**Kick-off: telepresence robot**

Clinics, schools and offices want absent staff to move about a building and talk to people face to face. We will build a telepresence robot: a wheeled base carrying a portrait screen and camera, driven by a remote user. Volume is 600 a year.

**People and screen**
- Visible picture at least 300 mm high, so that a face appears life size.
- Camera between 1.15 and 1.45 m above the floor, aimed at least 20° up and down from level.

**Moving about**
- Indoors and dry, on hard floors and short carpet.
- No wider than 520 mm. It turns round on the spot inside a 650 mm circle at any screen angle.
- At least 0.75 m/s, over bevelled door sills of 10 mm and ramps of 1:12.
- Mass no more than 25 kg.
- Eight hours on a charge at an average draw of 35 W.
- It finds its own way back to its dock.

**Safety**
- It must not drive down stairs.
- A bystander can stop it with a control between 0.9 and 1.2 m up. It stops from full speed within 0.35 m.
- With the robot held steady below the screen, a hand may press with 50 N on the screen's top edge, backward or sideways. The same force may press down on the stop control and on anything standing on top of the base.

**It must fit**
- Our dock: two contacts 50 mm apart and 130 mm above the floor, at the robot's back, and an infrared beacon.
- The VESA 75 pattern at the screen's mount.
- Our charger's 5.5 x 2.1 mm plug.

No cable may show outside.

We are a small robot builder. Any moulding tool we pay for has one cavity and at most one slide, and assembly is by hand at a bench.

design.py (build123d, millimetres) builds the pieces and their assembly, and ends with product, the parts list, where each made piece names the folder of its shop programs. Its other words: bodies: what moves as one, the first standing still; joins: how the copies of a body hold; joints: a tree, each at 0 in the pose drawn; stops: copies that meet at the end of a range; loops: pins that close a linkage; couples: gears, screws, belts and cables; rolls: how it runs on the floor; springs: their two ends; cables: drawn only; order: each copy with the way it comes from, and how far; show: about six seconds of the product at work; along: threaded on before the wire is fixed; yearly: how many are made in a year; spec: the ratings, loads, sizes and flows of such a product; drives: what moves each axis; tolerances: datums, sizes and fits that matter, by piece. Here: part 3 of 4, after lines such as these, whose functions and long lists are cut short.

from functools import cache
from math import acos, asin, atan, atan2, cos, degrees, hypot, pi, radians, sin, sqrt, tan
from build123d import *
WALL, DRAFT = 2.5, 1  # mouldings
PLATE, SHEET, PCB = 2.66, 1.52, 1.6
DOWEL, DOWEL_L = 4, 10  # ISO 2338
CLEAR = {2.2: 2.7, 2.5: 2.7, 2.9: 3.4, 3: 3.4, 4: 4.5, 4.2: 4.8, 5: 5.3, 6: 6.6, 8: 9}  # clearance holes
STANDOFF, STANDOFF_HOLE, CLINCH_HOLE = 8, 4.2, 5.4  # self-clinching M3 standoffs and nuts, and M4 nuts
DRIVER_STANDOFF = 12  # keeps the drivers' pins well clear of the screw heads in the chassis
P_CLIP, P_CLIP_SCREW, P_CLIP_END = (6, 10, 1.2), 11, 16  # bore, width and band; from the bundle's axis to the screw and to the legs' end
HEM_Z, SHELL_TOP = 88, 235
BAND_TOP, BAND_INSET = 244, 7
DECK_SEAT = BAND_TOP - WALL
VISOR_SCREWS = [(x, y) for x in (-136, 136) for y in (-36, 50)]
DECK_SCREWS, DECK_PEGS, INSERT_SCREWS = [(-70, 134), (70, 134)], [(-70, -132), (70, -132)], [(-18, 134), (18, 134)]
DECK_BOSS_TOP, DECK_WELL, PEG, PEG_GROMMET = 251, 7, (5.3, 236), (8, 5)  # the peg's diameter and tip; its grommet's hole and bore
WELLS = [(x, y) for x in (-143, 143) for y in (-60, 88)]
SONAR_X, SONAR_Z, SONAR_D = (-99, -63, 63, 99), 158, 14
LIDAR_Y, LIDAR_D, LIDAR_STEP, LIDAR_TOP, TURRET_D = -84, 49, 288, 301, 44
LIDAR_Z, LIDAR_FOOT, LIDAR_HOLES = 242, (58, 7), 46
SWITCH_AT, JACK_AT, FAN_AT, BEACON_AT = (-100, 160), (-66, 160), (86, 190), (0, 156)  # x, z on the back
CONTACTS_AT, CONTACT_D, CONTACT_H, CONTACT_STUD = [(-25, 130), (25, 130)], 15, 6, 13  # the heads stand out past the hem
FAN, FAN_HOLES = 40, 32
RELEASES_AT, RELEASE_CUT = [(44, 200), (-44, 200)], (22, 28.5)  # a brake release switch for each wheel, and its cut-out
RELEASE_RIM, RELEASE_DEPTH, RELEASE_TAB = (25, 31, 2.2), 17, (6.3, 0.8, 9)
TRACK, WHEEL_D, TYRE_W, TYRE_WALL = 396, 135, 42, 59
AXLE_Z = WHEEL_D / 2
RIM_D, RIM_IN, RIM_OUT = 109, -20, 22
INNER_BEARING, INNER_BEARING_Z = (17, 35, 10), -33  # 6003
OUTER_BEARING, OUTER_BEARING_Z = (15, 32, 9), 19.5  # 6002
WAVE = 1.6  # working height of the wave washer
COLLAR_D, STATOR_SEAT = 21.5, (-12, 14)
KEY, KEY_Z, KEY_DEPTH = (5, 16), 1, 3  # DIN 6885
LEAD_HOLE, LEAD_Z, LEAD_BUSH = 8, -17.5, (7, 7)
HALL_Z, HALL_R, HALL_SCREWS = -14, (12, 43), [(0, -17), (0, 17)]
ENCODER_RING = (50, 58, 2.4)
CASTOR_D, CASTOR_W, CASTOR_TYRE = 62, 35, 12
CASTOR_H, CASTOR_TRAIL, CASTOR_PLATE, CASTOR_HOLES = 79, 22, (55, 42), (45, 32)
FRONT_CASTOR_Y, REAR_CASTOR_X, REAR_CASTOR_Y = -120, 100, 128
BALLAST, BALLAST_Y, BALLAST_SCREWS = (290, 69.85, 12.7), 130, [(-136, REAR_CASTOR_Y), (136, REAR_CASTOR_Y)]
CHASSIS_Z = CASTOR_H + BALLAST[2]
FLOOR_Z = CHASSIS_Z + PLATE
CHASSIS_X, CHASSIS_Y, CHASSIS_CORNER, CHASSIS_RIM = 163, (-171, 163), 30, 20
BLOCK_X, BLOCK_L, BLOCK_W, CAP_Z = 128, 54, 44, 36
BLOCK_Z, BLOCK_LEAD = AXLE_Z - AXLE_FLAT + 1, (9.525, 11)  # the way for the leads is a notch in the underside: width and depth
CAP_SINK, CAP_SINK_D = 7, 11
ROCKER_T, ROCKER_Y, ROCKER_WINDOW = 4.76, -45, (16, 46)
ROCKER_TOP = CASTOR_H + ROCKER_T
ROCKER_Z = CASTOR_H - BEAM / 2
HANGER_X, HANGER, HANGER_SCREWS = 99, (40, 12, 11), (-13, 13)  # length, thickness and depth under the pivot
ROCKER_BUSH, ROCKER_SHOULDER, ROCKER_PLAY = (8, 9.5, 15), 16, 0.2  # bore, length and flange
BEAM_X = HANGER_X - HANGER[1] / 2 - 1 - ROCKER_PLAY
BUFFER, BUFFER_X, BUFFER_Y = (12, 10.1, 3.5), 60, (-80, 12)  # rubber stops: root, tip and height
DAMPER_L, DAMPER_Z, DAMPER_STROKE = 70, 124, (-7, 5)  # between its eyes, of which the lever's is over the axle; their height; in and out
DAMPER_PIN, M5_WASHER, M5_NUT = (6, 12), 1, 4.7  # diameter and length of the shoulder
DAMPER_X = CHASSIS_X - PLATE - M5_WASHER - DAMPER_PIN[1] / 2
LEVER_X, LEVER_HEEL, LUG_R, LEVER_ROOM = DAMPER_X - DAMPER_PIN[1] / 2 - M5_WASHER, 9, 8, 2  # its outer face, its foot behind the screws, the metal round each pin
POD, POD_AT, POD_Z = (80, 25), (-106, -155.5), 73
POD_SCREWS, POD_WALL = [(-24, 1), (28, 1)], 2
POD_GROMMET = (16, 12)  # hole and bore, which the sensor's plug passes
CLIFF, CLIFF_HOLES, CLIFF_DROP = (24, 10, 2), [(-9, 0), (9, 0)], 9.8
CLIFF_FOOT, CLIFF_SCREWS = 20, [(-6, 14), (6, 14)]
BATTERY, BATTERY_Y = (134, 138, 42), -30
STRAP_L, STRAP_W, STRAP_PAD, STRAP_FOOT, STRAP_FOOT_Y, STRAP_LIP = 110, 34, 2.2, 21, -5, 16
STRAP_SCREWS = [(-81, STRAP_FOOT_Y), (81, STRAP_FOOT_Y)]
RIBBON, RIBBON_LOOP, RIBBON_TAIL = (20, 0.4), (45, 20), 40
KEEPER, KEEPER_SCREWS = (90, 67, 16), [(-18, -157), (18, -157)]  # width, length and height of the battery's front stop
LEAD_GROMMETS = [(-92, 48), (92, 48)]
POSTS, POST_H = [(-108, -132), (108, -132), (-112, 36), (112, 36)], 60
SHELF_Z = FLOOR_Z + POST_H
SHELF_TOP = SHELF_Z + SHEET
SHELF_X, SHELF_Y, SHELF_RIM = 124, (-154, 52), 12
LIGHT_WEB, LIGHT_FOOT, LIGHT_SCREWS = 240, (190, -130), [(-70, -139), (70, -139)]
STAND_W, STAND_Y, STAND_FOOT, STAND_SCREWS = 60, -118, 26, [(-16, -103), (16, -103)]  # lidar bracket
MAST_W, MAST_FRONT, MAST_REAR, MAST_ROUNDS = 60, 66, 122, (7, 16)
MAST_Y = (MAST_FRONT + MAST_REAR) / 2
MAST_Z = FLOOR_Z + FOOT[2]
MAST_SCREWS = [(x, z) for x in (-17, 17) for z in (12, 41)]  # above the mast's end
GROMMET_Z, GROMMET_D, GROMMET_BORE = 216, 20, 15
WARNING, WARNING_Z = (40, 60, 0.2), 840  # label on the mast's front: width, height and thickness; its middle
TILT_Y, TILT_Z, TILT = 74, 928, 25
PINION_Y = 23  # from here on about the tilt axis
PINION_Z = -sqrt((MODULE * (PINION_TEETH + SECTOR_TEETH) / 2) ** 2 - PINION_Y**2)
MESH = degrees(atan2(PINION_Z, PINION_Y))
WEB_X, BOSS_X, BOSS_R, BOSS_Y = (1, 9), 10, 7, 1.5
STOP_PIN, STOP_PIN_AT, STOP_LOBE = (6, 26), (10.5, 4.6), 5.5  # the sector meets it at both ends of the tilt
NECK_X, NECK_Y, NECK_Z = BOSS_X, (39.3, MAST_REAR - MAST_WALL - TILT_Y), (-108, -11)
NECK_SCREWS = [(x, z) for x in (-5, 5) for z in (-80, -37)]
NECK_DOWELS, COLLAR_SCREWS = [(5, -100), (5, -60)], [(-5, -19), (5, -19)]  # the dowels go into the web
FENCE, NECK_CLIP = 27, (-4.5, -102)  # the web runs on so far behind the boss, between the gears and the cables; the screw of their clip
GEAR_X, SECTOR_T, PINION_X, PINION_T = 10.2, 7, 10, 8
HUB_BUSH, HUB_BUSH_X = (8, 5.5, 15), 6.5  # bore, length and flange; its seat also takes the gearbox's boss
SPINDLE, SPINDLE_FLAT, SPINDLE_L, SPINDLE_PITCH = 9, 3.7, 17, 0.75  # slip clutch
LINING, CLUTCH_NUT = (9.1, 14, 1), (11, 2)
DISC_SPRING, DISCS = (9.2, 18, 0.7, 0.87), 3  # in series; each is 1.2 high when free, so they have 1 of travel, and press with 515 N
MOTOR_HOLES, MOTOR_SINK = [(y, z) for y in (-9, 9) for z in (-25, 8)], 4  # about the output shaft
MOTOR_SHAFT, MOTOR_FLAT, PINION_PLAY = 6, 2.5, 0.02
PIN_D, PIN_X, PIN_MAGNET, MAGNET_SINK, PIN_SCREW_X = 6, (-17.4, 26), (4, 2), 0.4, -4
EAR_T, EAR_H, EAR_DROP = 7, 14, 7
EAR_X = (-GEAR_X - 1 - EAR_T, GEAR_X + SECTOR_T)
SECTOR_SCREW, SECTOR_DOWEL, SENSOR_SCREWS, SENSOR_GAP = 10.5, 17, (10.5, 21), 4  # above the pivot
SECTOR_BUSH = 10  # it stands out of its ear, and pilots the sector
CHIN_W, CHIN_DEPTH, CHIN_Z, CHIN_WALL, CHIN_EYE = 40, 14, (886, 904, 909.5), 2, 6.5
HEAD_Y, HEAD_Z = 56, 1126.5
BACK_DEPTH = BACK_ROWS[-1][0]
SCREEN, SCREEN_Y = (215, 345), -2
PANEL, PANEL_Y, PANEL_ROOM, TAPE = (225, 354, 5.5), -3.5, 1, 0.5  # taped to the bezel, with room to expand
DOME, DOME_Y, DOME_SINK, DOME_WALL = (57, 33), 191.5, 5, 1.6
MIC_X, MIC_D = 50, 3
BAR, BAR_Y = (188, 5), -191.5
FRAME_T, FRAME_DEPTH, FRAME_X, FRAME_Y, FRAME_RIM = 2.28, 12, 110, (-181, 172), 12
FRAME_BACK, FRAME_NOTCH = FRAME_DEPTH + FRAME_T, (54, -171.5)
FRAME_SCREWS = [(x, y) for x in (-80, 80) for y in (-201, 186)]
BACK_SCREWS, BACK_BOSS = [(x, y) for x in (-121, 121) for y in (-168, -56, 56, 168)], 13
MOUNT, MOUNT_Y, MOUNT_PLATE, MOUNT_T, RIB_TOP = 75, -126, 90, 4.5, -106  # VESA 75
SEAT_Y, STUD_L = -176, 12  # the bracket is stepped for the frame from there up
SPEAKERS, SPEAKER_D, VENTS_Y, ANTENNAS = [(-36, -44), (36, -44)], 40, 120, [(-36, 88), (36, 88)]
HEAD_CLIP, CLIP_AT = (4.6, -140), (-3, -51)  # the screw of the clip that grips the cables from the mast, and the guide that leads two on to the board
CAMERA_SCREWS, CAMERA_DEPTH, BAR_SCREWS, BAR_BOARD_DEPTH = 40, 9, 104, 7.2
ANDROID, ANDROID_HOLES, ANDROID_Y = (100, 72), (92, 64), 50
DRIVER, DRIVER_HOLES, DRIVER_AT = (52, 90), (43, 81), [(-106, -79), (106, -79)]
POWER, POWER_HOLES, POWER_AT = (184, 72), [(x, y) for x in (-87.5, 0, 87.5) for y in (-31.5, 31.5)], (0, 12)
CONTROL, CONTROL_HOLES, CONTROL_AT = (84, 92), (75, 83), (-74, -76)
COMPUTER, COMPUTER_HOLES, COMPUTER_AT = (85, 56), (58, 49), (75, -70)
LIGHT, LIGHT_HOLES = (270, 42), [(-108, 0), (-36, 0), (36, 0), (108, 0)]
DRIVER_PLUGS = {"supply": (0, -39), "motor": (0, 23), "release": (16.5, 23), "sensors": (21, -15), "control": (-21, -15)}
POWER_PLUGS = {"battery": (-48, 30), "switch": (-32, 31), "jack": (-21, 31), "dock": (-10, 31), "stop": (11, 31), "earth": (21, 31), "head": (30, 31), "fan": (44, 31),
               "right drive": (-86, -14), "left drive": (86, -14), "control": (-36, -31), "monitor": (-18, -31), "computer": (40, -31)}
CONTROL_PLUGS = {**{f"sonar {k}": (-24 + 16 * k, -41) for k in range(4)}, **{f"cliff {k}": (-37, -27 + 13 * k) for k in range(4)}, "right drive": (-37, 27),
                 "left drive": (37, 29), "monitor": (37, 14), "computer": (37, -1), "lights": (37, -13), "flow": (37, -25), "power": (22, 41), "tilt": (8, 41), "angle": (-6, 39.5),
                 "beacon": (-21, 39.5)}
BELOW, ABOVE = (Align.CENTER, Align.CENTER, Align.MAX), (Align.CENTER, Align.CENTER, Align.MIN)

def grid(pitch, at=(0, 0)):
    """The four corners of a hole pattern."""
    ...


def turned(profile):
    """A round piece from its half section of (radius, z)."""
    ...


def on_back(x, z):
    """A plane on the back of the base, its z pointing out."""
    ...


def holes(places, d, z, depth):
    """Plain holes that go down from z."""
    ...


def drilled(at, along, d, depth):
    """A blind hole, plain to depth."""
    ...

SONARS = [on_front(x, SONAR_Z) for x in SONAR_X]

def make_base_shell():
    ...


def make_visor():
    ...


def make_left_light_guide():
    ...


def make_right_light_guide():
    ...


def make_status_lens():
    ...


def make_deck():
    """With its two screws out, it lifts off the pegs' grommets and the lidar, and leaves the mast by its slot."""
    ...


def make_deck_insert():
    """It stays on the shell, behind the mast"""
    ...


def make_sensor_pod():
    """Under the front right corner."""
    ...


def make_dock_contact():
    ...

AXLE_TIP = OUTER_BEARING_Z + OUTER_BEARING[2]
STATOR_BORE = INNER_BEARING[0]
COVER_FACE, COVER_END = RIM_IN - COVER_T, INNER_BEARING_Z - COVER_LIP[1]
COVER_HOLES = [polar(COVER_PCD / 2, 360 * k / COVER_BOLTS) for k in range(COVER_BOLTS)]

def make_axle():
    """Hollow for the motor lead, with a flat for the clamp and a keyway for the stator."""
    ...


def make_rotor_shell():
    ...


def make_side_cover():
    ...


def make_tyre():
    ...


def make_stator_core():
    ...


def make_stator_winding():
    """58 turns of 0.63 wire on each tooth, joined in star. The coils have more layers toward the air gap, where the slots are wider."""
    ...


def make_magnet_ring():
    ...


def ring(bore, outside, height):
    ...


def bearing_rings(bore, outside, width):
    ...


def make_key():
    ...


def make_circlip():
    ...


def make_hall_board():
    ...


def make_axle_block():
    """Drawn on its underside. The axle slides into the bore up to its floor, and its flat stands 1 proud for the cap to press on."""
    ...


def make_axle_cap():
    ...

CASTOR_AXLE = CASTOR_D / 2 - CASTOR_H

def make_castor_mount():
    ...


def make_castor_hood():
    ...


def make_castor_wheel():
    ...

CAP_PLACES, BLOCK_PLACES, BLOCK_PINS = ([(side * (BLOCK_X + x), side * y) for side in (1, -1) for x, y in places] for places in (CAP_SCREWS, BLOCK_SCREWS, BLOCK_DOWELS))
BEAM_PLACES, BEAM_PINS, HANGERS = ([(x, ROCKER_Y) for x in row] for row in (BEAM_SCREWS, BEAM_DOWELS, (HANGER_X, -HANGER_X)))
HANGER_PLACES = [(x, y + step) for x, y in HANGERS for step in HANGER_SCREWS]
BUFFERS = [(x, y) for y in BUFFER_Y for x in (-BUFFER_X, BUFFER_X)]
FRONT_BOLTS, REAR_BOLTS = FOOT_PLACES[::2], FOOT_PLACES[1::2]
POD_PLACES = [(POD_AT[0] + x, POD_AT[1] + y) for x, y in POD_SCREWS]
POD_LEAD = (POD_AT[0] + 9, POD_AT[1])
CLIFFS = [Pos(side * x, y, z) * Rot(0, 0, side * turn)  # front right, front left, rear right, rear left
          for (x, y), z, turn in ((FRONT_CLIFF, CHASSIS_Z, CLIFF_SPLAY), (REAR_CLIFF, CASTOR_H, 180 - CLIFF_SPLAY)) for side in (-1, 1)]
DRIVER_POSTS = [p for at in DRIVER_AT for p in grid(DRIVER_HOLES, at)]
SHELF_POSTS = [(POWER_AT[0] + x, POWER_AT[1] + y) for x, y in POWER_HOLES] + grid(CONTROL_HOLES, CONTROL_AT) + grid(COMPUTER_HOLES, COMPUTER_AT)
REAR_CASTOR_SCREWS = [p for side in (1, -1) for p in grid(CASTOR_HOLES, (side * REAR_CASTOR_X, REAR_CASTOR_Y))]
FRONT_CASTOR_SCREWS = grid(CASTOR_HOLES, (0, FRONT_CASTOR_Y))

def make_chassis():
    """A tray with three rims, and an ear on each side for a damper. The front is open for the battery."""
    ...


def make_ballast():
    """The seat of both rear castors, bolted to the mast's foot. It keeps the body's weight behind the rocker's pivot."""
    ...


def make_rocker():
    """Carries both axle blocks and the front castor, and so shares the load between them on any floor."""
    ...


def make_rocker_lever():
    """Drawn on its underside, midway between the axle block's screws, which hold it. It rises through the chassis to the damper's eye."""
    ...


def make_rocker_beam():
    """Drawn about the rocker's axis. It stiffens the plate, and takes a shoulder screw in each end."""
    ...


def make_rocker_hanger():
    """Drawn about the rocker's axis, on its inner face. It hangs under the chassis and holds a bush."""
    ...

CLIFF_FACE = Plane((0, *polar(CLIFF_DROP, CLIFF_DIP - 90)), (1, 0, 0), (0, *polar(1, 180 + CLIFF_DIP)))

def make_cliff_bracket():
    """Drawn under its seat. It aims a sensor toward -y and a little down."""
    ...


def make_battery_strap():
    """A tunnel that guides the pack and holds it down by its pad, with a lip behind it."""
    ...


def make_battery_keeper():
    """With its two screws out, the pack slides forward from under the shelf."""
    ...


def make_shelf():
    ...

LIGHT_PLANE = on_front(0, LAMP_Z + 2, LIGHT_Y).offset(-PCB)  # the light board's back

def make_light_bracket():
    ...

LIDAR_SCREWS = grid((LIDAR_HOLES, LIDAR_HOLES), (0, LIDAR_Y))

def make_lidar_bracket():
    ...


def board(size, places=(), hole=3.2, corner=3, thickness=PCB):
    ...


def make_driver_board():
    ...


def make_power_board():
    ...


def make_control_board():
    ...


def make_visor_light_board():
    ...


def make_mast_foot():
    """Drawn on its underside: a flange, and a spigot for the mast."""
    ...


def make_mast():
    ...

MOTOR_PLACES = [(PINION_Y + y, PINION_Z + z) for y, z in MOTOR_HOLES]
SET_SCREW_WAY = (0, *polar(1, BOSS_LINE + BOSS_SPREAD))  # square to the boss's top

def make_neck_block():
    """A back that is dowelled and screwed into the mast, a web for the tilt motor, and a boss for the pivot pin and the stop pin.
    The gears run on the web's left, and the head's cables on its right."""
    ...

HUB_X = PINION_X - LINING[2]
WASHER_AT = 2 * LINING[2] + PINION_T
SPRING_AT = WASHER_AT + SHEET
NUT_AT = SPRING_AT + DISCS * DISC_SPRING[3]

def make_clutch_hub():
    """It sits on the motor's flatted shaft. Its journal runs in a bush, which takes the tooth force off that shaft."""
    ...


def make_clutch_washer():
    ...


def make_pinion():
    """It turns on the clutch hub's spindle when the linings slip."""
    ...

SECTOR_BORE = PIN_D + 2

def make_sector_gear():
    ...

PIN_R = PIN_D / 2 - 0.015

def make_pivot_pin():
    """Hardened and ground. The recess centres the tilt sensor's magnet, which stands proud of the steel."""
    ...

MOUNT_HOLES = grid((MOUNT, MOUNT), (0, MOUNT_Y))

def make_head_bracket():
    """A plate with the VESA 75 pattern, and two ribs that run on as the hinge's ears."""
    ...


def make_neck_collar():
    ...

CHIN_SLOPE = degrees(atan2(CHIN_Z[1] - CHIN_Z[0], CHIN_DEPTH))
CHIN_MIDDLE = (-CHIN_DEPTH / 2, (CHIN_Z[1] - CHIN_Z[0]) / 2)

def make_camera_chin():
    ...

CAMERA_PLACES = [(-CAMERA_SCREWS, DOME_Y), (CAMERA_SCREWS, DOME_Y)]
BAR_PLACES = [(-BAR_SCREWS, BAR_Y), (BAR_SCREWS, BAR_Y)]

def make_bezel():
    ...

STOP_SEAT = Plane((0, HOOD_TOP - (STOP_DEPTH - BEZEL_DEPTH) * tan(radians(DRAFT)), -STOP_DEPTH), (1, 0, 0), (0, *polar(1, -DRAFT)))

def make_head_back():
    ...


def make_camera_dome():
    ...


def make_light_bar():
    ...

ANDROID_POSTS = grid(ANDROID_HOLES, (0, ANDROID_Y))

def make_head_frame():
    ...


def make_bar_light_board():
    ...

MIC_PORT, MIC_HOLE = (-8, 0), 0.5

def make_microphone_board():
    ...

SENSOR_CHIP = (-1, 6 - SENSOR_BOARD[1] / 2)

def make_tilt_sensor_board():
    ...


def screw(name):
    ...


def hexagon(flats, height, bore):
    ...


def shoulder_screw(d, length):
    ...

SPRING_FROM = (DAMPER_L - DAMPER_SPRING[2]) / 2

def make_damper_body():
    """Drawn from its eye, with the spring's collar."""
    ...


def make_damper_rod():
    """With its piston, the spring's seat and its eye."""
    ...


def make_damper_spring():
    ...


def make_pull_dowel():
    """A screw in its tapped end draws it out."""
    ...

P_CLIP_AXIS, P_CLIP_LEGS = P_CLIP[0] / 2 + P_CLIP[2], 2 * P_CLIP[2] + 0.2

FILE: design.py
def make_p_clip():
    """Drawn closed, on its lower leg. The bundle runs along y."""
    bore, width, band = P_CLIP
    r, bend, upper = (bore + band) / 2, 1 + band / 2, P_CLIP_LEGS - band / 2
    fall = degrees(asin((P_CLIP_AXIS - upper - bend) / (r + bend)))
    knee = (r + bend) * cos(radians(fall))
    with BuildPart() as clip:
        with BuildLine(Plane.XZ) as path:
            Line((P_CLIP_END, band / 2), (0, band / 2))
            CenterArc((0, P_CLIP_AXIS), r, -90, -270 - fall)
            CenterArc((knee, upper + bend), bend, 180 - fall, 90 + fall)
            Line((knee, upper), (P_CLIP_END, upper))
        with BuildSketch(Plane((P_CLIP_END, 0, band / 2), (0, 1, 0), (-1, 0, 0))):
            Rectangle(width, band)
        sweep(path=path.line)
        add(holes([(P_CLIP_SCREW, 0)], 4.4, P_CLIP_LEGS, P_CLIP_LEGS), mode=Mode.SUBTRACT)
        fillet(clip.edges().filter_by(Axis.Z).group_by(Axis.X)[-1], 0.4 * width)
    return clip.part


def plain_pin(d, length):
    """A dowel, or the shank of a flush-head stud."""
    return turned([(0, 0), (0.4 * d, 0), (d / 2, 0.1 * d), (d / 2, length - 0.1 * d), (0.4 * d, length), (0, length)])


def make_clutch_spring():
    """DIN 2093, at its working height."""
    bore, outside, thickness, height = DISC_SPRING
    return turned([(bore / 2, height - thickness), (outside / 2, 0), (outside / 2, thickness), (bore / 2, height)])


def make_stop_pin():
    """ISO 8745: the grooves swell the half that is driven in."""
    r, length = STOP_PIN[0] / 2, STOP_PIN[1]
    return turned([(0, 0), (r - 0.3, 0), (r + 0.025, 1.1), (r + 0.025, length / 2 - 1), (r, length / 2), (r, length - 1.1), (r - 0.3, length), (0, length)])


def clinch_nut(d, shank, body, height):
    return turned([(d / 2, -0.9), (shank / 2, -0.9), (shank / 2, 0), (body / 2, 0), (body / 2, height), (d / 2, height)])


def flanged_bush(bore, length, flange):
    """Wrapped 0.05 over its housing's size."""
    inside, outside = bore / 2 + 0.01, bore / 2 + 1.025
    return turned([(inside, 1 - length), (outside - 0.2, 1 - length), (outside, 1.6 - length), (outside, 0), (flange / 2, 0), (flange / 2, 1), (inside, 1)])


def grommet(hole_d, bore_d):
    """A flange, a groove for a 3 mm panel, and a tapered lip that is pushed through the hole."""
    bore, hole = bore_d / 2, hole_d / 2
    with BuildPart() as part:
        add(turned([(bore, 2), (hole + 2.5, 2), (hole + 2.5, 0), (hole, 0), (hole, -3), (hole + 0.7, -3), (hole - 1, -6.5), (bore, -6.5)]))
        fillet(part.edges().filter_by(GeomType.CIRCLE).group_by(Axis.Z)[-1], 1)
    return part.part


def slab(size, height, corner=1):
    with BuildPart() as part:
        with BuildSketch():
            RectangleRounded(*size, corner)
        extrude(amount=height)
    return part.part


def make_battery():
    with BuildPart() as pack:
        Box(*BATTERY, align=ABOVE)
        fillet(pack.edges().filter_by(Axis.Y), 8)
    return pack.part


def make_battery_ribbon():
    """Drawn from the pack's upper front edge: a tail that is stuck to its top, and a loop for a finger."""
    (width, thickness), (length, height) = RIBBON, RIBBON_LOOP
    with BuildPart() as ribbon:
        with BuildSketch(Plane.YZ):
            with Locations((-length / 2, thickness - height / 2)):
                SlotOverall(length, height)
                SlotOverall(length - 2 * thickness, height - 2 * thickness, mode=Mode.SUBTRACT)
            with Locations((-length / 2, 0)):
                Rectangle(length / 2 + RIBBON_TAIL, thickness, align=Align.MIN)
        extrude(amount=width / 2, both=True)
    return ribbon.part


def make_lidar_base():
    with BuildPart() as base:
        add(board((LIDAR_FOOT[0],) * 2, grid((LIDAR_HOLES,) * 2), CLEAR[3], 5, LIDAR_FOOT[1]))
        Cylinder(LIDAR_D / 2, LIDAR_STEP - LIDAR_Z, align=ABOVE)
        chamfer(base.edges().group_by(Axis.Z)[-1], 1)
        Cylinder(6, LIDAR_STEP - LIDAR_Z + 6, align=ABOVE)
    return base.part


def make_lidar_turret():
    height = LIDAR_TOP - LIDAR_STEP
    with BuildPart() as turret:
        add(turned([(6.05, 0.2), (TURRET_D / 2, 0.2), (TURRET_D / 2, height - 1.5), (TURRET_D / 2 - 1.5, height), (0, height), (0, 6.1), (6.05, 6.1)]))
        add([drilled((x, -TURRET_D / 2, height / 2), (0, 1, 0), 7, 3) for x in (-5, 5)], mode=Mode.SUBTRACT)
    return turret.part


def make_sonar():
    return turned([(0, -11), (6, -11), (6, -0.8), (5.5, -0.3), (0, -0.3)])


def make_sonar_sleeve():
    """Bonded with silicone to the shell and to its transducer."""
    return turned([(6.05, -8), (8.5, -8), (8.5, -WALL - 0.3), (SONAR_D / 2 - 0.05, -WALL - 0.3), (SONAR_D / 2 - 0.05, 0), (6.05, 0)])


def make_cliff_sensor():
    with BuildPart() as sensor:
        add(board(CLIFF[:2], CLIFF_HOLES, CLEAR[2.5], 2, CLIFF[2]))
        Box(10, 8, CLIFF[2] + 3, align=ABOVE)
        add(holes([(-2, 0), (2, 0)], 2.6, CLIFF[2] + 3, 0.5), mode=Mode.SUBTRACT)
    return sensor.part


def make_flow_sensor():
    with BuildPart() as sensor:
        Box(22, 14, 7, align=ABOVE)
        Cylinder(4, 1.5, align=BELOW)
    return sensor.part


SOCKET = (12, 14, 7)


def module_sockets(size):
    return grid((size[0] - SOCKET[0], 18))


def computer_module(size, pitch, sink):
    """A bought processor board, with its heat sink and two sockets at each end."""
    with BuildPart() as module:
        add(board(size, grid(pitch), thickness=PCB))
        with Locations((0, 0, PCB)):
            Box(36, 32, 2.5, align=ABOVE)
            with GridLocations(5, 0, 8, 1):
                Box(1, 32, sink, align=ABOVE)
            with Locations(*module_sockets(size)):
                Box(*SOCKET, align=ABOVE)
    return module.part


def make_fan():
    with BuildPart() as fan:
        with BuildSketch():
            RectangleRounded(FAN, FAN, 4)
            Circle(18.7, mode=Mode.SUBTRACT)
            with Locations(*grid((FAN_HOLES, FAN_HOLES))):
                Circle(1.75, mode=Mode.SUBTRACT)
            Circle(10.5)
        extrude(amount=10)
        with PolarLocations(14.5, 3):
            Box(10, 2, 2, align=ABOVE)
        with PolarLocations(13.8, 7, 20):
            with Locations((0, 0, 6)):
                Box(8, 8, 0.8, rotation=(35, 0, 0))
    return fan.part


def make_stop_body():
    return turned([(0, -9.5), (8, -9.5), (8, 0), (10, 0), (10, 4.3), (9.3, 5), (6.7, 5), (6.7, 0), (0, 0)])


def make_stop_contacts():
    with BuildPart() as contacts:
        with BuildSketch(Plane.XY.offset(-9.5)):
            RectangleRounded(20, 20, 2)
        extrude(amount=-6)
        with Locations((-4.4, 0, -15.5), (4.4, 0, -15.5)):
            Box(8.5, 17.8, 12.5, align=BELOW)
        with Locations(*[(x, y, -28) for x, y in grid((8.8, 13.3))]):
            Box(2.8, 0.5, 6, align=BELOW)
    return contacts.part


def make_shelf_post():
    with BuildPart() as post:
        Cylinder(4.13, POST_H, align=ABOVE)
        chamfer(post.edges().filter_by(GeomType.CIRCLE), 0.56)
        with BuildSketch():
            RegularPolygon(3.5, 6, major_radius=False, rotation=30)
        extrude(amount=POST_H, mode=Mode.INTERSECT)
        add(holes([(0, 0)], 4, 10, 10) + holes([(0, 0)], 4, POST_H, 10), mode=Mode.SUBTRACT)
    return post.part


def make_stop_head():
    with BuildPart() as head:
        add(turned([(0, 4.2), (6.56, 4.2), (6.56, 13), (13.5, 13), (15, 14.5), (15, 27), (0, 27)]))
        fillet(head.edges().group_by(Axis.Z)[-1], 7)
    return head.part


def make_power_switch():
    with BuildPart() as switch:
        add(turned([(0, -14), (9.9, -14), (9.9, 0), (11.5, 0), (11.5, 1.2), (10.5, 2), (8.3, 2), (7, 4), (0, 4.4)]))
        with BuildSketch(Plane.XZ):  # snap fins
            Polygon((-10.5, -WALL), (-9.5, -9), (9.5, -9), (10.5, -WALL), align=None)
        extrude(amount=1.5, both=True)
        with Locations((0, -3.5, -14), (0, 3.5, -14)):
            Box(4.8, 0.8, 8, align=BELOW)
    return switch.part


RELEASE_TABS = [(x, y) for x in (-5.5, 5.5) for y in (0, -10)]

def make_release_switch():
    (width, length), rim = RELEASE_CUT, RELEASE_RIM[2]
    with BuildPart() as switch:
        add(slab(RELEASE_RIM[:2], rim))
        Box(width - 0.3, length - 0.3, RELEASE_DEPTH, align=BELOW)
        with BuildSketch(Plane.YZ):  # snap wedges
            Polygon((length / 2 - 0.2, -WALL), (length / 2 - 0.2, -11), (length / 2 + 0.6, -WALL - 0.2), align=None)
            mirror(about=Plane.YZ)
        extrude(amount=5, both=True)
        with BuildSketch(Plane.YZ):  # the rocker
            Polygon((1.5 - length / 2, rim), (length / 2 - 1.5, rim), (length / 2 - 2.5, rim + 3.8), (0, rim + 0.3), align=None)
        extrude(amount=width / 2 - 1, both=True)
        with Locations(*[(x, y, -RELEASE_DEPTH) for x, y in RELEASE_TABS]):
            Box(*RELEASE_TAB, align=BELOW)
    return switch.part


def make_charging_socket():
    return turned([(0, -13), (3.25, -13), (3.25, -8), (4, -8), (4, 0), (5, 0), (5, 2), (2.85, 2), (2.85, -7), (1, -7), (1, 0), (0, 0)])


def make_docking_eye():
    return turned([(0, -12), (6.5, -12), (6.5, -WALL), (4.9, -WALL), (4.9, 0.5), (3, 2.5), (0, 3)])


def make_ring_terminal():
    with BuildPart() as terminal:
        with BuildSketch():
            Circle(4)
            Rectangle(4, 9, align=(Align.CENTER, Align.MIN))
            Circle(2.15, mode=Mode.SUBTRACT)
        extrude(amount=0.8)
        add(drilled((0, 7.5, 2.3), (0, 1, 0), 4.5, 10))
    return terminal.part


def make_tilt_gearbox():
    with BuildPart() as gearbox:
        with BuildSketch():
            with Locations((-8.5, 0)):
                RectangleRounded(46, 32, 3)
        extrude(amount=-25)
        Cylinder(4.98, 0.8, align=ABOVE)
        Cylinder(MOTOR_SHAFT / 2 + 0.05, 60, mode=Mode.SUBTRACT)
        add(holes([(z, y) for y, z in MOTOR_HOLES], 3, 0, 5), mode=Mode.SUBTRACT)
    return gearbox.part


def make_tilt_motor():
    with BuildPart() as motor:
        add(drilled((-31.5, 0, -12.5), (-1, 0, 0), 24.4, 31))
        fillet(motor.edges().group_by(Axis.X)[0], 1.5)
        add(drilled((-62.5, 0, -12.5), (-1, 0, 0), 9.8, 2.4))
    return motor.part


def make_tilt_tags():
    with BuildPart() as tags:
        with Locations((-66.5, -8.05, -12.5), (-66.5, 8.05, -12.5)):
            Box(8, 0.5, 2.8)
            Cylinder(0.6, 3, rotation=(90, 0, 0), mode=Mode.SUBTRACT)
    return tags.part


def make_tilt_shaft():
    with BuildPart() as shaft:
        add(drilled((0, 0, -25), (0, 0, 1), MOTOR_SHAFT, 39))
        with Locations((MOTOR_FLAT, 0, 3)):
            Box(3, 6, 12, align=(Align.MIN, Align.CENTER, Align.MIN), mode=Mode.SUBTRACT)
    return shaft.part


def make_floor_camera():
    with BuildPart() as camera:
        Box(9, 7, 3.2, align=BELOW)
        Cylinder(1.8, 1, align=ABOVE)
    return camera.part


def make_display():
    with BuildPart() as display:
        with BuildSketch():
            with Locations((0, SCREEN_Y)):
                RectangleRounded(*SCREEN, 1)
        extrude(amount=-WALL)
        with Locations((0, PANEL_Y, -WALL)):
            Box(*PANEL, align=BELOW)
    return display.part


def make_display_tape():
    with BuildPart() as tape:
        with BuildSketch():
            with Locations((0, PANEL_Y)):
                Rectangle(*PANEL[:2])
            with Locations((0, SCREEN_Y)):
                Rectangle(SCREEN[0] + 2 * PANEL_ROOM, SCREEN[1] + 2 * PANEL_ROOM, mode=Mode.SUBTRACT)
        extrude(amount=-TAPE)
    return tape.part


def make_call_camera():
    with BuildPart() as camera:
        add(board((2 * CAMERA_SCREWS + 7, 14), [(-CAMERA_SCREWS, 0), (CAMERA_SCREWS, 0)], 2.4, 2, 1.2))
        add(turned([(0, 1.2), (6, 1.2), (6, 9), (7, 9), (7, 15), (4.5, 15), (4, 14), (0, 14.6)]))
    return camera.part


def make_cable_clip():
    with BuildPart() as clip:
        add(slab((16, 12), 1))
        Box(9.6, 6, 5.4, align=ABOVE)
        with Locations((0, 0, 1)):
            Box(7.2, 6, 3.2, align=ABOVE, mode=Mode.SUBTRACT)
    return clip.part


def make_speaker():
    return turned([(0, -5.5), (8.5, -5.5), (8.5, -3.7), (16.3, -3.7), (SPEAKER_D / 2, -1.5), (SPEAKER_D / 2, 0), (17.4, 0), (6, -2), (0, -1)])


# ================================================================ places
def down(places, z):
    """Screws that go in from above."""
    return [Pos(x, y, z) for x, y in places]


def up(places, z):
    """Screws that go in from below."""
    return [Pos(x, y, z) * Rot(180, 0, 0) for x, y in places]


def facing(at, way):
    return Plane(at, z_dir=way).location


HUBS = [Rot(0, 0, turn) * Pos(TRACK / 2, 0, AXLE_Z) * Rot(0, 90, 0) for turn in (0, 180)]  # left, right
CASTOR_SPOTS = [(0, FRONT_CASTOR_Y), (REAR_CASTOR_X, REAR_CASTOR_Y), (-REAR_CASTOR_X, REAR_CASTOR_Y)]
CASTORS = [Pos(x, y, CASTOR_H) * Rot(0, 0, 90) for x, y in CASTOR_SPOTS]
PIVOT = Pos(0, TILT_Y, TILT_Z)
HEAD = Pos(0, HEAD_Y, HEAD_Z) * Rot(90, 0, 0)
STOP_BUTTON = HEAD * STOP_SEAT.location
DAMPERS = [Plane((side * DAMPER_X, DAMPER_L, DAMPER_Z), (1, 0, 0), (0, -1, 0)).location for side in (1, -1)]  # left, right
DAMPER_SEATS = [facing((side * x, y, DAMPER_Z), (side * way, 0, 0)) for side in (1, -1) for x, y, way in ((CHASSIS_X - PLATE, DAMPER_L, -1), (LEVER_X, 0, 1))]  # on each ear and lever
P_CLIPS = [PIVOT * Plane((NECK_CLIP[0] - P_CLIP_SCREW, NECK_Y[0] - P_CLIP_LEGS, NECK_CLIP[1]), (1, 0, 0), (0, 1, 0)).location,  # its loop lies beside the block's back
           HEAD * Plane((HEAD_CLIP[0] - P_CLIP_SCREW, HEAD_CLIP[1], -FRAME_BACK - MOUNT_T), (1, 0, 0), (0, 0, -1)).location]
HANGER_FACES = [Plane((side * (HANGER_X - HANGER[1] / 2), ROCKER_Y, ROCKER_Z), (0, -side, 0), (-side, 0, 0)).location for side in (1, -1)]
CLIFF_SENSORS = [at * CLIFF_FACE.location for at in CLIFFS]
# Each dock contact is clamped to the wall by one nut; its lug lies between that nut and a second one, under a spring washer, so that no plastic is in the joint.
M4_WASHER, M4_NUT, CONTACT_LUG, CONTACT_SPRING = 0.8, 3.2, 0.8, 0.5
LUG_AT = M4_WASHER + M4_NUT
CHIN = Pos(0, MAST_FRONT, CHIN_Z[0])
DRIVER_Z, BOARD_Z = CHASSIS_Z + DRIVER_STANDOFF, SHELF_Z + STANDOFF
ANDROID_Z = -FRAME_DEPTH - STANDOFF
MIC_AT = (MIC_X - MIC_PORT[0], DOME_Y)
SENSOR_X = EAR_X[0] - SENSOR_GAP - PCB
FLOOR_CAMERA = CHIN * Pos(0, *CHIN_MIDDLE) * Rot(180 - CHIN_SLOPE, 0, 0) * Pos(0, -0.6, -CHIN_WALL)


def across(x, y=0, z=0, way=1):
    """A place in the neck whose z points along x."""
    return PIVOT * Plane((x, y, z), (0, 1, 0), (way, 0, 0)).location


def in_mesh(x, y=0, z=0):
    """The same, with its x along the line from the pivot to the pinion."""
    return across(x, y, z) * Rot(0, 0, MESH)


def on_clutch(along):
    return in_mesh(HUB_X + along, PINION_Y, PINION_Z)


def behind(places, depth):
    """Screws and parts that go into the head from its back."""
    return [HEAD * place for place in up(places, -depth)]


def inside(at, x=0, y=0, depth=0):
    """A place on the inside of the base's back, its z pointing in."""
    return on_back(*at).location * Pos(x, y, -WALL - depth) * Rot(0, 180, 0)


if __name__ == "__main__":
    axle, rotor, side_cover, tyre, hall_board = make_axle(), make_rotor_shell(), make_side_cover(), make_tyre(), make_hall_board()
    stator, winding, magnets, key, circlip = make_stator_core(), make_stator_winding(), make_magnet_ring(), make_key(), make_circlip()
    (big_inner, big_outer), (small_inner, small_outer) = bearing_rings(*INNER_BEARING), bearing_rings(*OUTER_BEARING)
    wave_washer, encoder_ring, lead_bush = ring(26.4, 31.6, WAVE), ring(*ENCODER_RING), ring(LEAD_BUSH[0], LEAD_HOLE - 0.06, LEAD_BUSH[1])
    block, cap, hanger, driver = make_axle_block(), make_axle_cap(), make_rocker_hanger(), make_driver_board()
    castor_mount, castor_hood, castor_wheel = make_castor_mount(), make_castor_hood(), make_castor_wheel()
    pivot_screw, rocker_bush, buffer = shoulder_screw(ROCKER_BUSH[0], ROCKER_SHOULDER), flanged_bush(*ROCKER_BUSH), turned([(0, -BUFFER[2]), (BUFFER[1] / 2, -BUFFER[2]), (BUFFER[0] / 2, 0), (0, 0)])
    dowel, pull_dowel, stud, standoff, post = plain_pin(DOWEL, DOWEL_L), make_pull_dowel(), plain_pin(4, STUD_L), ring(3, STANDOFF_HOLE, STANDOFF), make_shelf_post()
    m4_washer, spring_washer, lining, cliff_bracket = ring(4.3, 9, M4_WASHER), ring(4.3, 9, CONTACT_SPRING), ring(*LINING), make_cliff_bracket()
    m3_clinch, m4_clinch, m3_nut, m4_nut = clinch_nut(3, STANDOFF_HOLE, 6.3, 1.5), clinch_nut(4, CLINCH_HOLE, 7.9, 2), hexagon(5.5, 2.4, 3), hexagon(7, M4_NUT, 4)
    sonar, sleeve, cliff, contact, terminal = make_sonar(), make_sonar_sleeve(), make_cliff_sensor(), make_dock_contact(), make_ring_terminal()
    lead_grommet, peg_grommet, spacer, speaker = grommet(GROMMET_D, GROMMET_BORE), grommet(*PEG_GROMMET), ring(3.2, 6, SENSOR_GAP), make_speaker()
    lever, damper_body, damper_rod, damper_spring, damper_screw = make_rocker_lever(), make_damper_body(), make_damper_rod(), make_damper_spring(), shoulder_screw(*DAMPER_PIN)
    m5_washer, m5_nut, driver_standoff = ring(5.3, 10, M5_WASHER), hexagon(8, M5_NUT, 5), ring(3, STANDOFF_HOLE, DRIVER_STANDOFF)
    disc, p_clip, release = make_clutch_spring(), make_p_clip(), make_release_switch()
    display_pad, antenna = slab((10, 300), FRAME_DEPTH - WALL - TAPE - PANEL[2] + 0.2), slab((40, 12), 0.4)

    assembly = Compound(children=[
        make_chassis(),  # Chassis-1
        make_ballast(),  # Ballast-1
        *[at * screw("Ballast screw") for at in down(BALLAST_SCREWS, FLOOR_Z)],  # Ballast screw
        *[at * buffer for at in down(BUFFERS, CHASSIS_Z)],  # Rocker buffer
        *[at * hanger for at in HANGER_FACES],  # Rocker hanger
        *[at * rocker_bush for at in HANGER_FACES],  # Rocker bush
        *[at * dowel for at in up(HANGERS, FLOOR_Z)],  # Rocker hanger dowel
        *[at * screw("Rocker hanger screw") for at in down(HANGER_PLACES, FLOOR_Z)],  # Rocker hanger screw
        make_rocker(),  # Rocker-1
        Pos(0, ROCKER_Y, ROCKER_Z) * make_rocker_beam(),  # Rocker beam-1
        *[at * dowel for at in up(BLOCK_PINS + BEAM_PINS, ROCKER_TOP)],  # Rocker dowel
        *[at * screw("Rocker beam screw") for at in down(BEAM_PLACES, ROCKER_TOP)],  # Rocker beam screw
        *[facing((side * BEAM_X, ROCKER_Y, ROCKER_Z), (side, 0, 0)) * pivot_screw for side in (1, -1)],  # Rocker pivot screw
        *[Rot(0, 0, turn) * Pos(BLOCK_X, 0, BLOCK_Z) * block for turn in (0, 180)],  # Axle block
        *[Rot(0, 0, turn) * Pos(BLOCK_X, 0, ROCKER_TOP) * lever for turn in (0, 180)],  # Rocker lever
        *[at * screw("Axle block screw") for at in down(BLOCK_PLACES, ROCKER_TOP + PLATE)],  # Axle block screw
        *[at * damper_body for at in DAMPERS],  # Damper body
        *[at * damper_rod for at in DAMPERS],  # Damper rod
        *[at * Pos(0, 0, SPRING_FROM) * damper_spring for at in DAMPERS],  # Damper spring
        *[at * m5_washer for at in DAMPER_SEATS],  # Damper washer
        *[at * Pos(0, 0, M5_WASHER) * damper_screw for at in DAMPER_SEATS],  # Damper screw
        *[at * up([(0, 0)], -PLATE)[0] * m5_nut for at in DAMPER_SEATS],  # Damper nut
        *[Rot(0, 0, turn) * Pos(BLOCK_X, 0, CAP_Z) * cap for turn in (0, 180)],  # Axle cap
        *[at * screw("Axle cap screw") for at in up(CAP_PLACES, CAP_Z + CAP_SINK)],  # Axle cap screw
        *[hub * axle for hub in HUBS],  # Axle
        *[hub * Pos(STATOR_BORE / 2 - KEY_DEPTH, 0, KEY_Z) * Rot(0, 90, 0) * key for hub in HUBS],  # Stator key
        *[hub * facing((COLLAR_D / 2, 0, LEAD_Z), (-1, 0, 0)) * lead_bush for hub in HUBS],  # Lead bush
        *[hub * stator for hub in HUBS],  # Stator core
        *[hub * winding for hub in HUBS],  # Stator winding
        *[hub * Pos(0, 0, STATOR_SEAT[1] + 0.05) * circlip for hub in HUBS],  # Stator circlip
        *[hub * Pos(0, 0, HALL_Z) * Rot(0, 180, 0) * hall_board for hub in HUBS],  # Hall board
        *[hub * at * screw("Hall board screw") for hub in HUBS for at in up(HALL_SCREWS, HALL_Z - PCB)],  # Hall board screw
        *[hub * Pos(0, 0, INNER_BEARING_Z) * big_inner for hub in HUBS],  # Cover bearing inner ring
        *[hub * Pos(0, 0, INNER_BEARING_Z) * big_outer for hub in HUBS],  # Cover bearing outer ring
        *[hub * Pos(0, 0, OUTER_BEARING_Z) * small_inner for hub in HUBS],  # Hub bearing inner ring
        *[hub * Pos(0, 0, OUTER_BEARING_Z) * small_outer for hub in HUBS],  # Hub bearing outer ring
        *[hub * Pos(0, 0, AXLE_TIP) * wave_washer for hub in HUBS],  # Wave washer
        *[hub * rotor for hub in HUBS],  # Rotor shell
        *[hub * magnets for hub in HUBS],  # Magnet ring
        *[hub * side_cover for hub in HUBS],  # Side cover
        *[hub * Pos(0, 0, RIM_IN) * encoder_ring for hub in HUBS],  # Encoder ring
        *[hub * at * screw("Side cover screw") for hub in HUBS for at in up(COVER_HOLES, COVER_FACE)],  # Side cover screw
        *[hub * tyre for hub in HUBS],  # Tyre
        *[at * castor_mount for at in CASTORS],  # Castor mount
        *[at * castor_hood for at in CASTORS],  # Castor hood
        *[at * Pos(CASTOR_TRAIL, 0, CASTOR_AXLE) * Rot(turn, 0, 0) * Pos(0, 0, CASTOR_W / 2 - CASTOR_TYRE) * castor_wheel for at in CASTORS for turn in (90, -90)],  # Castor wheel
        *[at * screw("Front castor screw") for at in up(FRONT_CASTOR_SCREWS, CASTOR_H - 2)],  # Front castor screw
        *[at * screw("Rear castor screw") for at in up(REAR_CASTOR_SCREWS, CASTOR_H - 2)],  # Rear castor screw
        Pos(*POD_AT, POD_Z) * make_sensor_pod(),  # Sensor pod-1
        Pos(*POD_AT, POD_Z + POD_WALL) * make_flow_sensor(),  # Flow sensor-1
        *[at * screw("Pod screw") for at in down(POD_PLACES, FLOOR_Z)],  # Pod screw
        Pos(*POD_LEAD, FLOOR_Z + 0.17) * grommet(*POD_GROMMET),  # Pod grommet-1
        *[at * cliff_bracket for at in CLIFFS],  # Cliff bracket
        *[at * place * screw("Cliff bracket screw") for at in CLIFFS for place in up(CLIFF_SCREWS, -SHEET)],  # Cliff bracket screw
        *[at * cliff for at in CLIFF_SENSORS],  # Cliff sensor
        *[at * place * screw("Cliff sensor screw") for at in CLIFF_SENSORS for place in down(CLIFF_HOLES, CLIFF[2])],  # Cliff sensor screw
        *[at * lead_grommet for at in down(LEAD_GROMMETS, FLOOR_Z + 0.17)],  # Motor lead grommet
        Pos(0, BATTERY_Y, FLOOR_Z) * make_battery(),  # Battery-1
        Pos(0, BATTERY_Y - BATTERY[1] / 2, FLOOR_Z + BATTERY[2]) * make_battery_ribbon(),  # Battery ribbon-1
        Pos(0, BATTERY_Y, FLOOR_Z + BATTERY[2] - 0.2) * slab((110, STRAP_W - 4), STRAP_PAD + 0.2),  # Battery pad-1
        make_battery_strap(),  # Battery strap-1
        *[at * screw("Strap screw") for at in down(STRAP_SCREWS, FLOOR_Z + SHEET)],  # Strap screw
        make_battery_keeper(),  # Battery keeper-1
        *[at * screw("Keeper screw") for at in down(KEEPER_SCREWS, FLOOR_Z + SHEET)],  # Keeper screw
        *[at * m4_clinch for at in up(STRAP_SCREWS + KEEPER_SCREWS, CHASSIS_Z)],  # Chassis nut
        *[at * driver_standoff for at in down(DRIVER_POSTS, CHASSIS_Z)],  # Driver standoff
        *[at * driver for at in down(DRIVER_AT, DRIVER_Z)],  # Driver board
        *[at * screw("Driver screw") for at in down(DRIVER_POSTS, DRIVER_Z + PCB)],  # Driver screw
        *[at * post for at in down(POSTS, FLOOR_Z)],  # Shelf post
        *[at * screw("Post screw") for at in up(POSTS, CHASSIS_Z)],  # Post screw
        make_shelf(),  # Shelf-1
        *[at * screw("Shelf screw") for at in down(POSTS, SHELF_TOP)],  # Shelf screw
        *[at * standoff for at in down(SHELF_POSTS, SHELF_Z)],  # Shelf standoff
        Pos(*POWER_AT, BOARD_Z) * make_power_board(),  # Power board-1
        Pos(*CONTROL_AT, BOARD_Z) * make_control_board(),  # Control board-1
        Pos(*COMPUTER_AT, BOARD_Z) * computer_module(COMPUTER, COMPUTER_HOLES, 14),  # Navigation computer-1
        *[at * screw("Board screw") for at in down(SHELF_POSTS, BOARD_Z + PCB)],  # Board screw
        make_light_bracket(),  # Light bracket-1
        make_lidar_bracket(),  # Lidar bracket-1
        *[at * m4_clinch for at in down(LIGHT_SCREWS + STAND_SCREWS, SHELF_TOP + SHEET)],  # Bracket nut
        *[at * screw("Bracket screw") for at in up(LIGHT_SCREWS + STAND_SCREWS, SHELF_Z)],  # Bracket screw
        *[LIGHT_PLANE.location * at * standoff for at in down(LIGHT_HOLES, -STANDOFF)],  # Light standoff
        LIGHT_PLANE.location * make_visor_light_board(),  # Visor light board-1
        *[LIGHT_PLANE.location * at * screw("Light board screw") for at in down(LIGHT_HOLES, PCB)],  # Light board screw
        *[at * m3_clinch for at in up(LIDAR_SCREWS, LIDAR_Z - SHEET)],  # Lidar nut
        Pos(0, LIDAR_Y, LIDAR_Z) * make_lidar_base(),  # Lidar base-1
        Pos(0, LIDAR_Y, LIDAR_STEP) * make_lidar_turret(),  # Lidar turret-1
        *[at * screw("Lidar screw") for at in down(LIDAR_SCREWS, LIDAR_Z + LIDAR_FOOT[1])],  # Lidar screw
        make_base_shell(),  # Base shell-1
        make_visor(),  # Visor-1
        make_deck(),  # Deck-1
        make_deck_insert(),  # Deck insert-1
        *[at * peg_grommet for at in down(DECK_PEGS, DECK_SEAT + 0.25)],  # Deck grommet
        make_left_light_guide(),  # Left light guide-1
        make_right_light_guide(),  # Right light guide-1
        make_status_lens(),  # Status lens-1
        *[at * screw("Deck screw") for at in down(DECK_SCREWS, BAND_TOP)],  # Deck screw
        *[at * screw("Deck insert screw") for at in up(INSERT_SCREWS, SHELL_TOP - WALL)],  # Deck insert screw
        *[at * screw("Visor screw") for at in up(VISOR_SCREWS, SHELL_TOP - WALL)],  # Visor screw
        *[at * screw("Shell screw") for at in up(WELLS, CHASSIS_Z)],  # Shell screw
        *[at.location * sonar for at in SONARS],  # Sonar
        *[at.location * sleeve for at in SONARS],  # Sonar sleeve
        on_back(*SWITCH_AT).location * make_power_switch(),  # Power switch-1
        *[on_back(*at).location * release for at in RELEASES_AT],  # Brake release switch
        on_back(*JACK_AT).location * make_charging_socket(),  # Charging socket-1
        inside(JACK_AT) * hexagon(13, 4, 8),  # Charging socket nut-1
        on_back(*BEACON_AT).location * make_docking_eye(),  # Docking eye-1
        *[on_back(*at).location * contact for at in CONTACTS_AT],  # Dock contact
        *[inside(at) * m4_washer for at in CONTACTS_AT],  # Contact washer
        *[inside(at, depth=LUG_AT) * terminal for at in CONTACTS_AT],  # Contact terminal
        *[inside(at, depth=LUG_AT + CONTACT_LUG) * spring_washer for at in CONTACTS_AT],  # Contact spring washer
        *[inside(at, depth=depth) * m4_nut for depth in (M4_WASHER, LUG_AT + CONTACT_LUG + CONTACT_SPRING) for at in CONTACTS_AT],  # Contact nut
        inside(FAN_AT) * make_fan(),  # Fan-1
        *[on_back(*FAN_AT).location * at * screw("Fan screw") for at in down(grid((FAN_HOLES, FAN_HOLES)), 0)],  # Fan screw
        *[inside(FAN_AT, x, y, 10) * m3_nut for x, y in grid((FAN_HOLES, FAN_HOLES))],  # Fan nut
        Pos(0, MAST_Y, FLOOR_Z) * make_mast_foot(),  # Mast foot-1
        *[at * screw("Foot bolt") for at in up(FRONT_BOLTS, CHASSIS_Z)],  # Foot bolt
        *[at * screw("Rear foot bolt") for at in up(REAR_BOLTS, CASTOR_H)],  # Rear foot bolt
        Pos(0, MAST_Y, MAST_Z) * make_mast(),  # Mast-1
        *[facing((x, MAST_FRONT, MAST_Z + z), (0, -1, 0)) * screw("Mast screw") for x, z in MAST_SCREWS],  # Mast screw
        facing((0, MAST_FRONT - 0.25, GROMMET_Z), (0, -1, 0)) * lead_grommet,  # Mast grommet-1
        Plane((0, MAST_FRONT, WARNING_Z), (1, 0, 0), (0, -1, 0)).location * slab(WARNING[:2], WARNING[2]),  # Warning label-1
        PIVOT * make_neck_block(),  # Neck block-1
        *[facing((x, MAST_REAR, TILT_Z + z), (0, 1, 0)) * screw("Neck screw") for x, z in NECK_SCREWS],  # Neck screw
        *[facing((x, MAST_REAR, TILT_Z + z), (0, -1, 0)) * pull_dowel for x, z in NECK_DOWELS],  # Neck dowel
        across(WEB_X[0], PINION_Y, PINION_Z) * Rot(0, 0, 90) * make_tilt_gearbox(),  # Tilt gearbox-1
        across(WEB_X[0], PINION_Y, PINION_Z) * Rot(0, 0, 90) * make_tilt_motor(),  # Tilt motor-1
        across(WEB_X[0], PINION_Y, PINION_Z) * Rot(0, 0, 90) * make_tilt_tags(),  # Tilt motor tags-1
        in_mesh(WEB_X[0], PINION_Y, PINION_Z) * make_tilt_shaft(),  # Tilt motor shaft-1
        *[across(WEB_X[1] - MOTOR_SINK, y, z) * screw("Tilt motor screw") for y, z in MOTOR_PLACES],  # Tilt motor screw
        across(HUB_BUSH_X, PINION_Y, PINION_Z) * flanged_bush(*HUB_BUSH),  # Pinion bush-1
        on_clutch(0) * make_clutch_hub(),  # Clutch hub-1
        *[on_clutch(along) * lining for along in (0, WASHER_AT - LINING[2])],  # Clutch lining
        on_clutch(LINING[2]) * make_pinion(),  # Pinion-1
        on_clutch(WASHER_AT) * make_clutch_washer(),  # Clutch washer-1
        *[on_clutch(SPRING_AT + (k + k % 2) * DISC_SPRING[3]) * Rot(180 * k, 0, 0) * disc for k in range(DISCS)],  # Clutch spring
        on_clutch(NUT_AT) * hexagon(*CLUTCH_NUT, SPINDLE),  # Clutch nut-1
        in_mesh(GEAR_X) * make_sector_gear(),  # Sector gear-1
        across(EAR_X[1] + EAR_T, 0, SECTOR_SCREW) * screw("Sector screw"),  # Sector screw-1
        across(EAR_X[1] - DOWEL_L / 2, 0, SECTOR_DOWEL) * dowel,  # Sector dowel-1
        across(EAR_X[1] + EAR_T - SECTOR_BUSH) * ring(PIN_D + 0.02, SECTOR_BORE + 0.05, SECTOR_BUSH),  # Sector bush-1
        across(0) * make_pivot_pin(),  # Pivot pin-1
        across(EAR_X[1] - 0.2 - STOP_PIN[1], *STOP_PIN_AT) * make_stop_pin(),  # Stop pin-1

        across(PIN_X[0] + MAGNET_SINK - PIN_MAGNET[1]) * turned([(0, 0), (PIN_MAGNET[0] / 2, 0), (PIN_MAGNET[0] / 2, PIN_MAGNET[1]), (0, PIN_MAGNET[1])]),  # Tilt magnet-1
        PIVOT * facing((PIN_SCREW_X, 0, 0), SET_SCREW_WAY) * Pos(0, 0, PIN_R + 4) * turned([(0, -4), (1.15, -4), (1.5, -3.65), (1.5, 0), (0.8, 0), (0.8, -1.5), (0, -1.5)]),  # Pin set screw-1
        across(EAR_X[0] + EAR_T) * flanged_bush(PIN_D, 8, 12),  # Pivot bush-1
        across(SENSOR_X, -SENSOR_CHIP[0], -SENSOR_CHIP[1]) * make_tilt_sensor_board(),  # Tilt sensor board-1
        *[across(SENSOR_X + PCB, 0, z) * spacer for z in SENSOR_SCREWS],  # Tilt sensor spacer
        *[across(SENSOR_X, 0, z, -1) * screw("Tilt sensor screw") for z in SENSOR_SCREWS],  # Tilt sensor screw
        PIVOT * make_neck_collar(),  # Neck collar-1
        *[facing((x, MAST_REAR - 0.12, TILT_Z + z), (0, 1, 0)) * screw("Collar screw") for x, z in COLLAR_SCREWS],  # Collar screw
        CHIN * make_camera_chin(),  # Camera chin-1
        FLOOR_CAMERA * make_floor_camera(),  # Floor camera-1
        HEAD * make_head_bracket(),  # Head bracket-1
        *[at * p_clip for at in P_CLIPS],  # P-clip
        *[at * place * screw("P-clip screw") for at, place in zip(P_CLIPS, up([(P_CLIP_SCREW, 0)], 0) + down([(P_CLIP_SCREW, 0)], P_CLIP_LEGS))],  # P-clip screw
        *[at * m4_washer for at in behind(MOUNT_HOLES, FRAME_BACK + MOUNT_T)],  # Head washer
        *[at * m4_nut for at in behind(MOUNT_HOLES, FRAME_BACK + MOUNT_T + M4_WASHER)],  # Head nut
        HEAD * make_head_frame(),  # Head frame-1
        *[at * stud for at in behind(MOUNT_HOLES, FRAME_DEPTH)],  # Frame stud
        *[at * screw("Frame screw") for at in behind(FRAME_SCREWS, FRAME_BACK)],  # Frame screw
        behind([CLIP_AT], FRAME_BACK)[0] * make_cable_clip(),  # Cable clip-1
        HEAD * make_bezel(),  # Bezel-1
        HEAD * Pos(0, 0, -WALL) * make_display_tape(),  # Display tape-1
        HEAD * Pos(0, 0, -TAPE) * make_display(),  # Display-1
        *[HEAD * Pos(x, PANEL_Y, -FRAME_DEPTH) * display_pad for x in (-85, 85)],  # Display pad
        HEAD * Pos(0, DOME_Y) * make_camera_dome(),  # Camera dome-1
        HEAD * Pos(0, DOME_Y, -CAMERA_DEPTH - 1.2) * make_call_camera(),  # Call camera-1
        *[at * screw("Camera screw") for at in behind(CAMERA_PLACES, CAMERA_DEPTH + 1.2)],  # Camera screw
        HEAD * Pos(MIC_X, DOME_Y, -WALL - 0.8) * ring(3, 11, 0.8),  # Microphone gasket-1
        HEAD * Pos(*MIC_AT, -WALL - 0.8) * Rot(180, 0, 0) * make_microphone_board(),  # Microphone board-1
        HEAD * Pos(0, BAR_Y) * make_light_bar(),  # Light bar-1
        HEAD * Pos(0, BAR_Y, -BAR_BOARD_DEPTH - PCB) * make_bar_light_board(),  # Bar light board-1
        *[at * screw("Bar board screw") for at in behind(BAR_PLACES, BAR_BOARD_DEPTH + PCB)],  # Bar board screw
        *[at * standoff for at in behind(ANDROID_POSTS, FRAME_DEPTH)],  # Android standoff
        HEAD * Pos(0, ANDROID_Y, ANDROID_Z) * Rot(180, 0, 0) * computer_module(ANDROID, ANDROID_HOLES, 11),  # Android board-1
        *[at * screw("Android screw") for at in behind(ANDROID_POSTS, PCB - ANDROID_Z)],  # Android screw
        HEAD * make_head_back(),  # Head back-1
        STOP_BUTTON * make_stop_body(),  # Stop button body-1
        STOP_BUTTON * make_stop_head(),  # Stop button head-1
        STOP_BUTTON * up([(0, 0)], -WALL)[0] * ring(16, 20, 4),  # Stop button nut-1
        STOP_BUTTON * make_stop_contacts(),  # Stop button contacts-1
        *[at * speaker for at in behind(SPEAKERS, BACK_DEPTH - WALL)],  # Speaker
        *[HEAD * at * antenna for at in down(ANTENNAS, WALL - BACK_DEPTH)],  # Antenna
        *[at * screw("Back screw") for at in behind(BACK_SCREWS, BACK_BOSS + 2)],  # Back screw
    ])


# ================================================================ cables
BEND = 3.2  # diameters
DRIVER_TOP, BOARD_TOP = DRIVER_Z + PCB, BOARD_Z + PCB
MAST_WAYS = {"head power": (3.2, -3.2), "head data": (3.6, 2), "stop": (-0.4, -0.4), "tilt 1": (-1, -5), "tilt 2": (-3.5, -3.5), "angle": (-4.5, 0.5),  # x, z in the grommet
             "floor camera": (-0.5, 4.8)}
PHASE_WIRE, SENSOR_LEAD = 1.5, 2.4
LEAD_WAYS = [(-0.4, 0.9, -1), (-0.4, -1, 1), (-2.1, 0, 0), (1.9, 0, -1.5)]  # U, V, W and sensors: y and z in the axle's cross hole, x in its bore
BESIDE_SHELF, BESIDE_LIGHTS = SHELF_X + 8, LIGHT[0] / 2 + 8
BUNDLE = [(1.55, 0.9), (0, -1.8), (-1.55, 0.9)]  # the head's three cables about a P-clip's axis
CHANNEL, CABLE_BAY, CABLE_PITCH = (-15.2, 42.2), -5.6, 3.3  # their middle behind the gearbox, and its x above it, about the tilt axis


def cable(d, colour, base=(), head=(), rocker=()):
    """A run through its corners, first those on the rocker, then those on the base, then those on the head, bent round each."""
    bodies, corners = ["rocker"] * len(rocker) + ["base"] * len(base) + ["head"] * len(head), [Vector(p) for p in (*rocker, *base, *head)]
    ways = [(b - a).normalized() for a, b in zip(corners, corners[1:])]
    through = [(bodies[0], corners[0], ways[0])]
    for body, corner, a, b in zip(bodies[1:], corners[1:], ways, ways[1:]):
        half, radius = radians(a.get_angle(b) / 2), BEND * d
        apex = corner + (b - a).normalized() * radius * (1 / cos(half) - 1)
        bend = [(body, corner - a * radius * tan(half), a), (body, apex, (a + b).normalized()), (body, corner + b * radius * tan(half), b)]
        through += bend if half > 0.4 else bend[::2] if half > 0.03 else bend[1:2]
    through.append((bodies[-1], corners[-1], ways[-1]))
    return {"d": d, "finish": f"{colour} rubber", "through": [[body, [round(v, 2) for v in at], [round(v, 3) for v in way]] for body, at, way in through]}


def on(place, *points):
    """Points of a piece, where the piece stands."""
    return [(place * Pos(*p)).position for p in points]


def riser(at, plug, top, z, shift=0):
    """From a board's socket straight up to z."""
    return [(at[0] + plug[0] + shift, at[1] + plug[1], height) for height in (top, z)]


def power(name, z, shift=0):
    return riser(POWER_AT, POWER_PLUGS[name], BOARD_TOP, z, shift)


def control(name, z, shift=0):
    return riser(CONTROL_AT, CONTROL_PLUGS[name], BOARD_TOP, z, shift)


def computer(socket, z, shift=0):
    return riser(COMPUTER_AT, module_sockets(COMPUTER)[socket], BOARD_TOP + SOCKET[2], z, shift)


def drive(k, name, z, shift=0):
    return riser(DRIVER_AT[1 - k], DRIVER_PLUGS[name], DRIVER_TOP, z, shift)


def back_panel(at, *points):
    return on(on_back(*at).location, *points)


def android(socket, x=0, y=0):
    """Beside a socket of the Android board."""
    at = module_sockets(ANDROID)[socket]
    return at[0] + x, ANDROID_Y + at[1] + y, ANDROID_Z - PCB - 5


def mast_z(name):
    return GROMMET_Z + MAST_WAYS[name][1]


def into_mast(name, start, y):
    """Through the grommet, and up the mast at y."""
    x = MAST_WAYS[name][0]
    return [(x, start, mast_z(name)), (x, y, mast_z(name)), (x, y, GROMMET_Z + 40)]
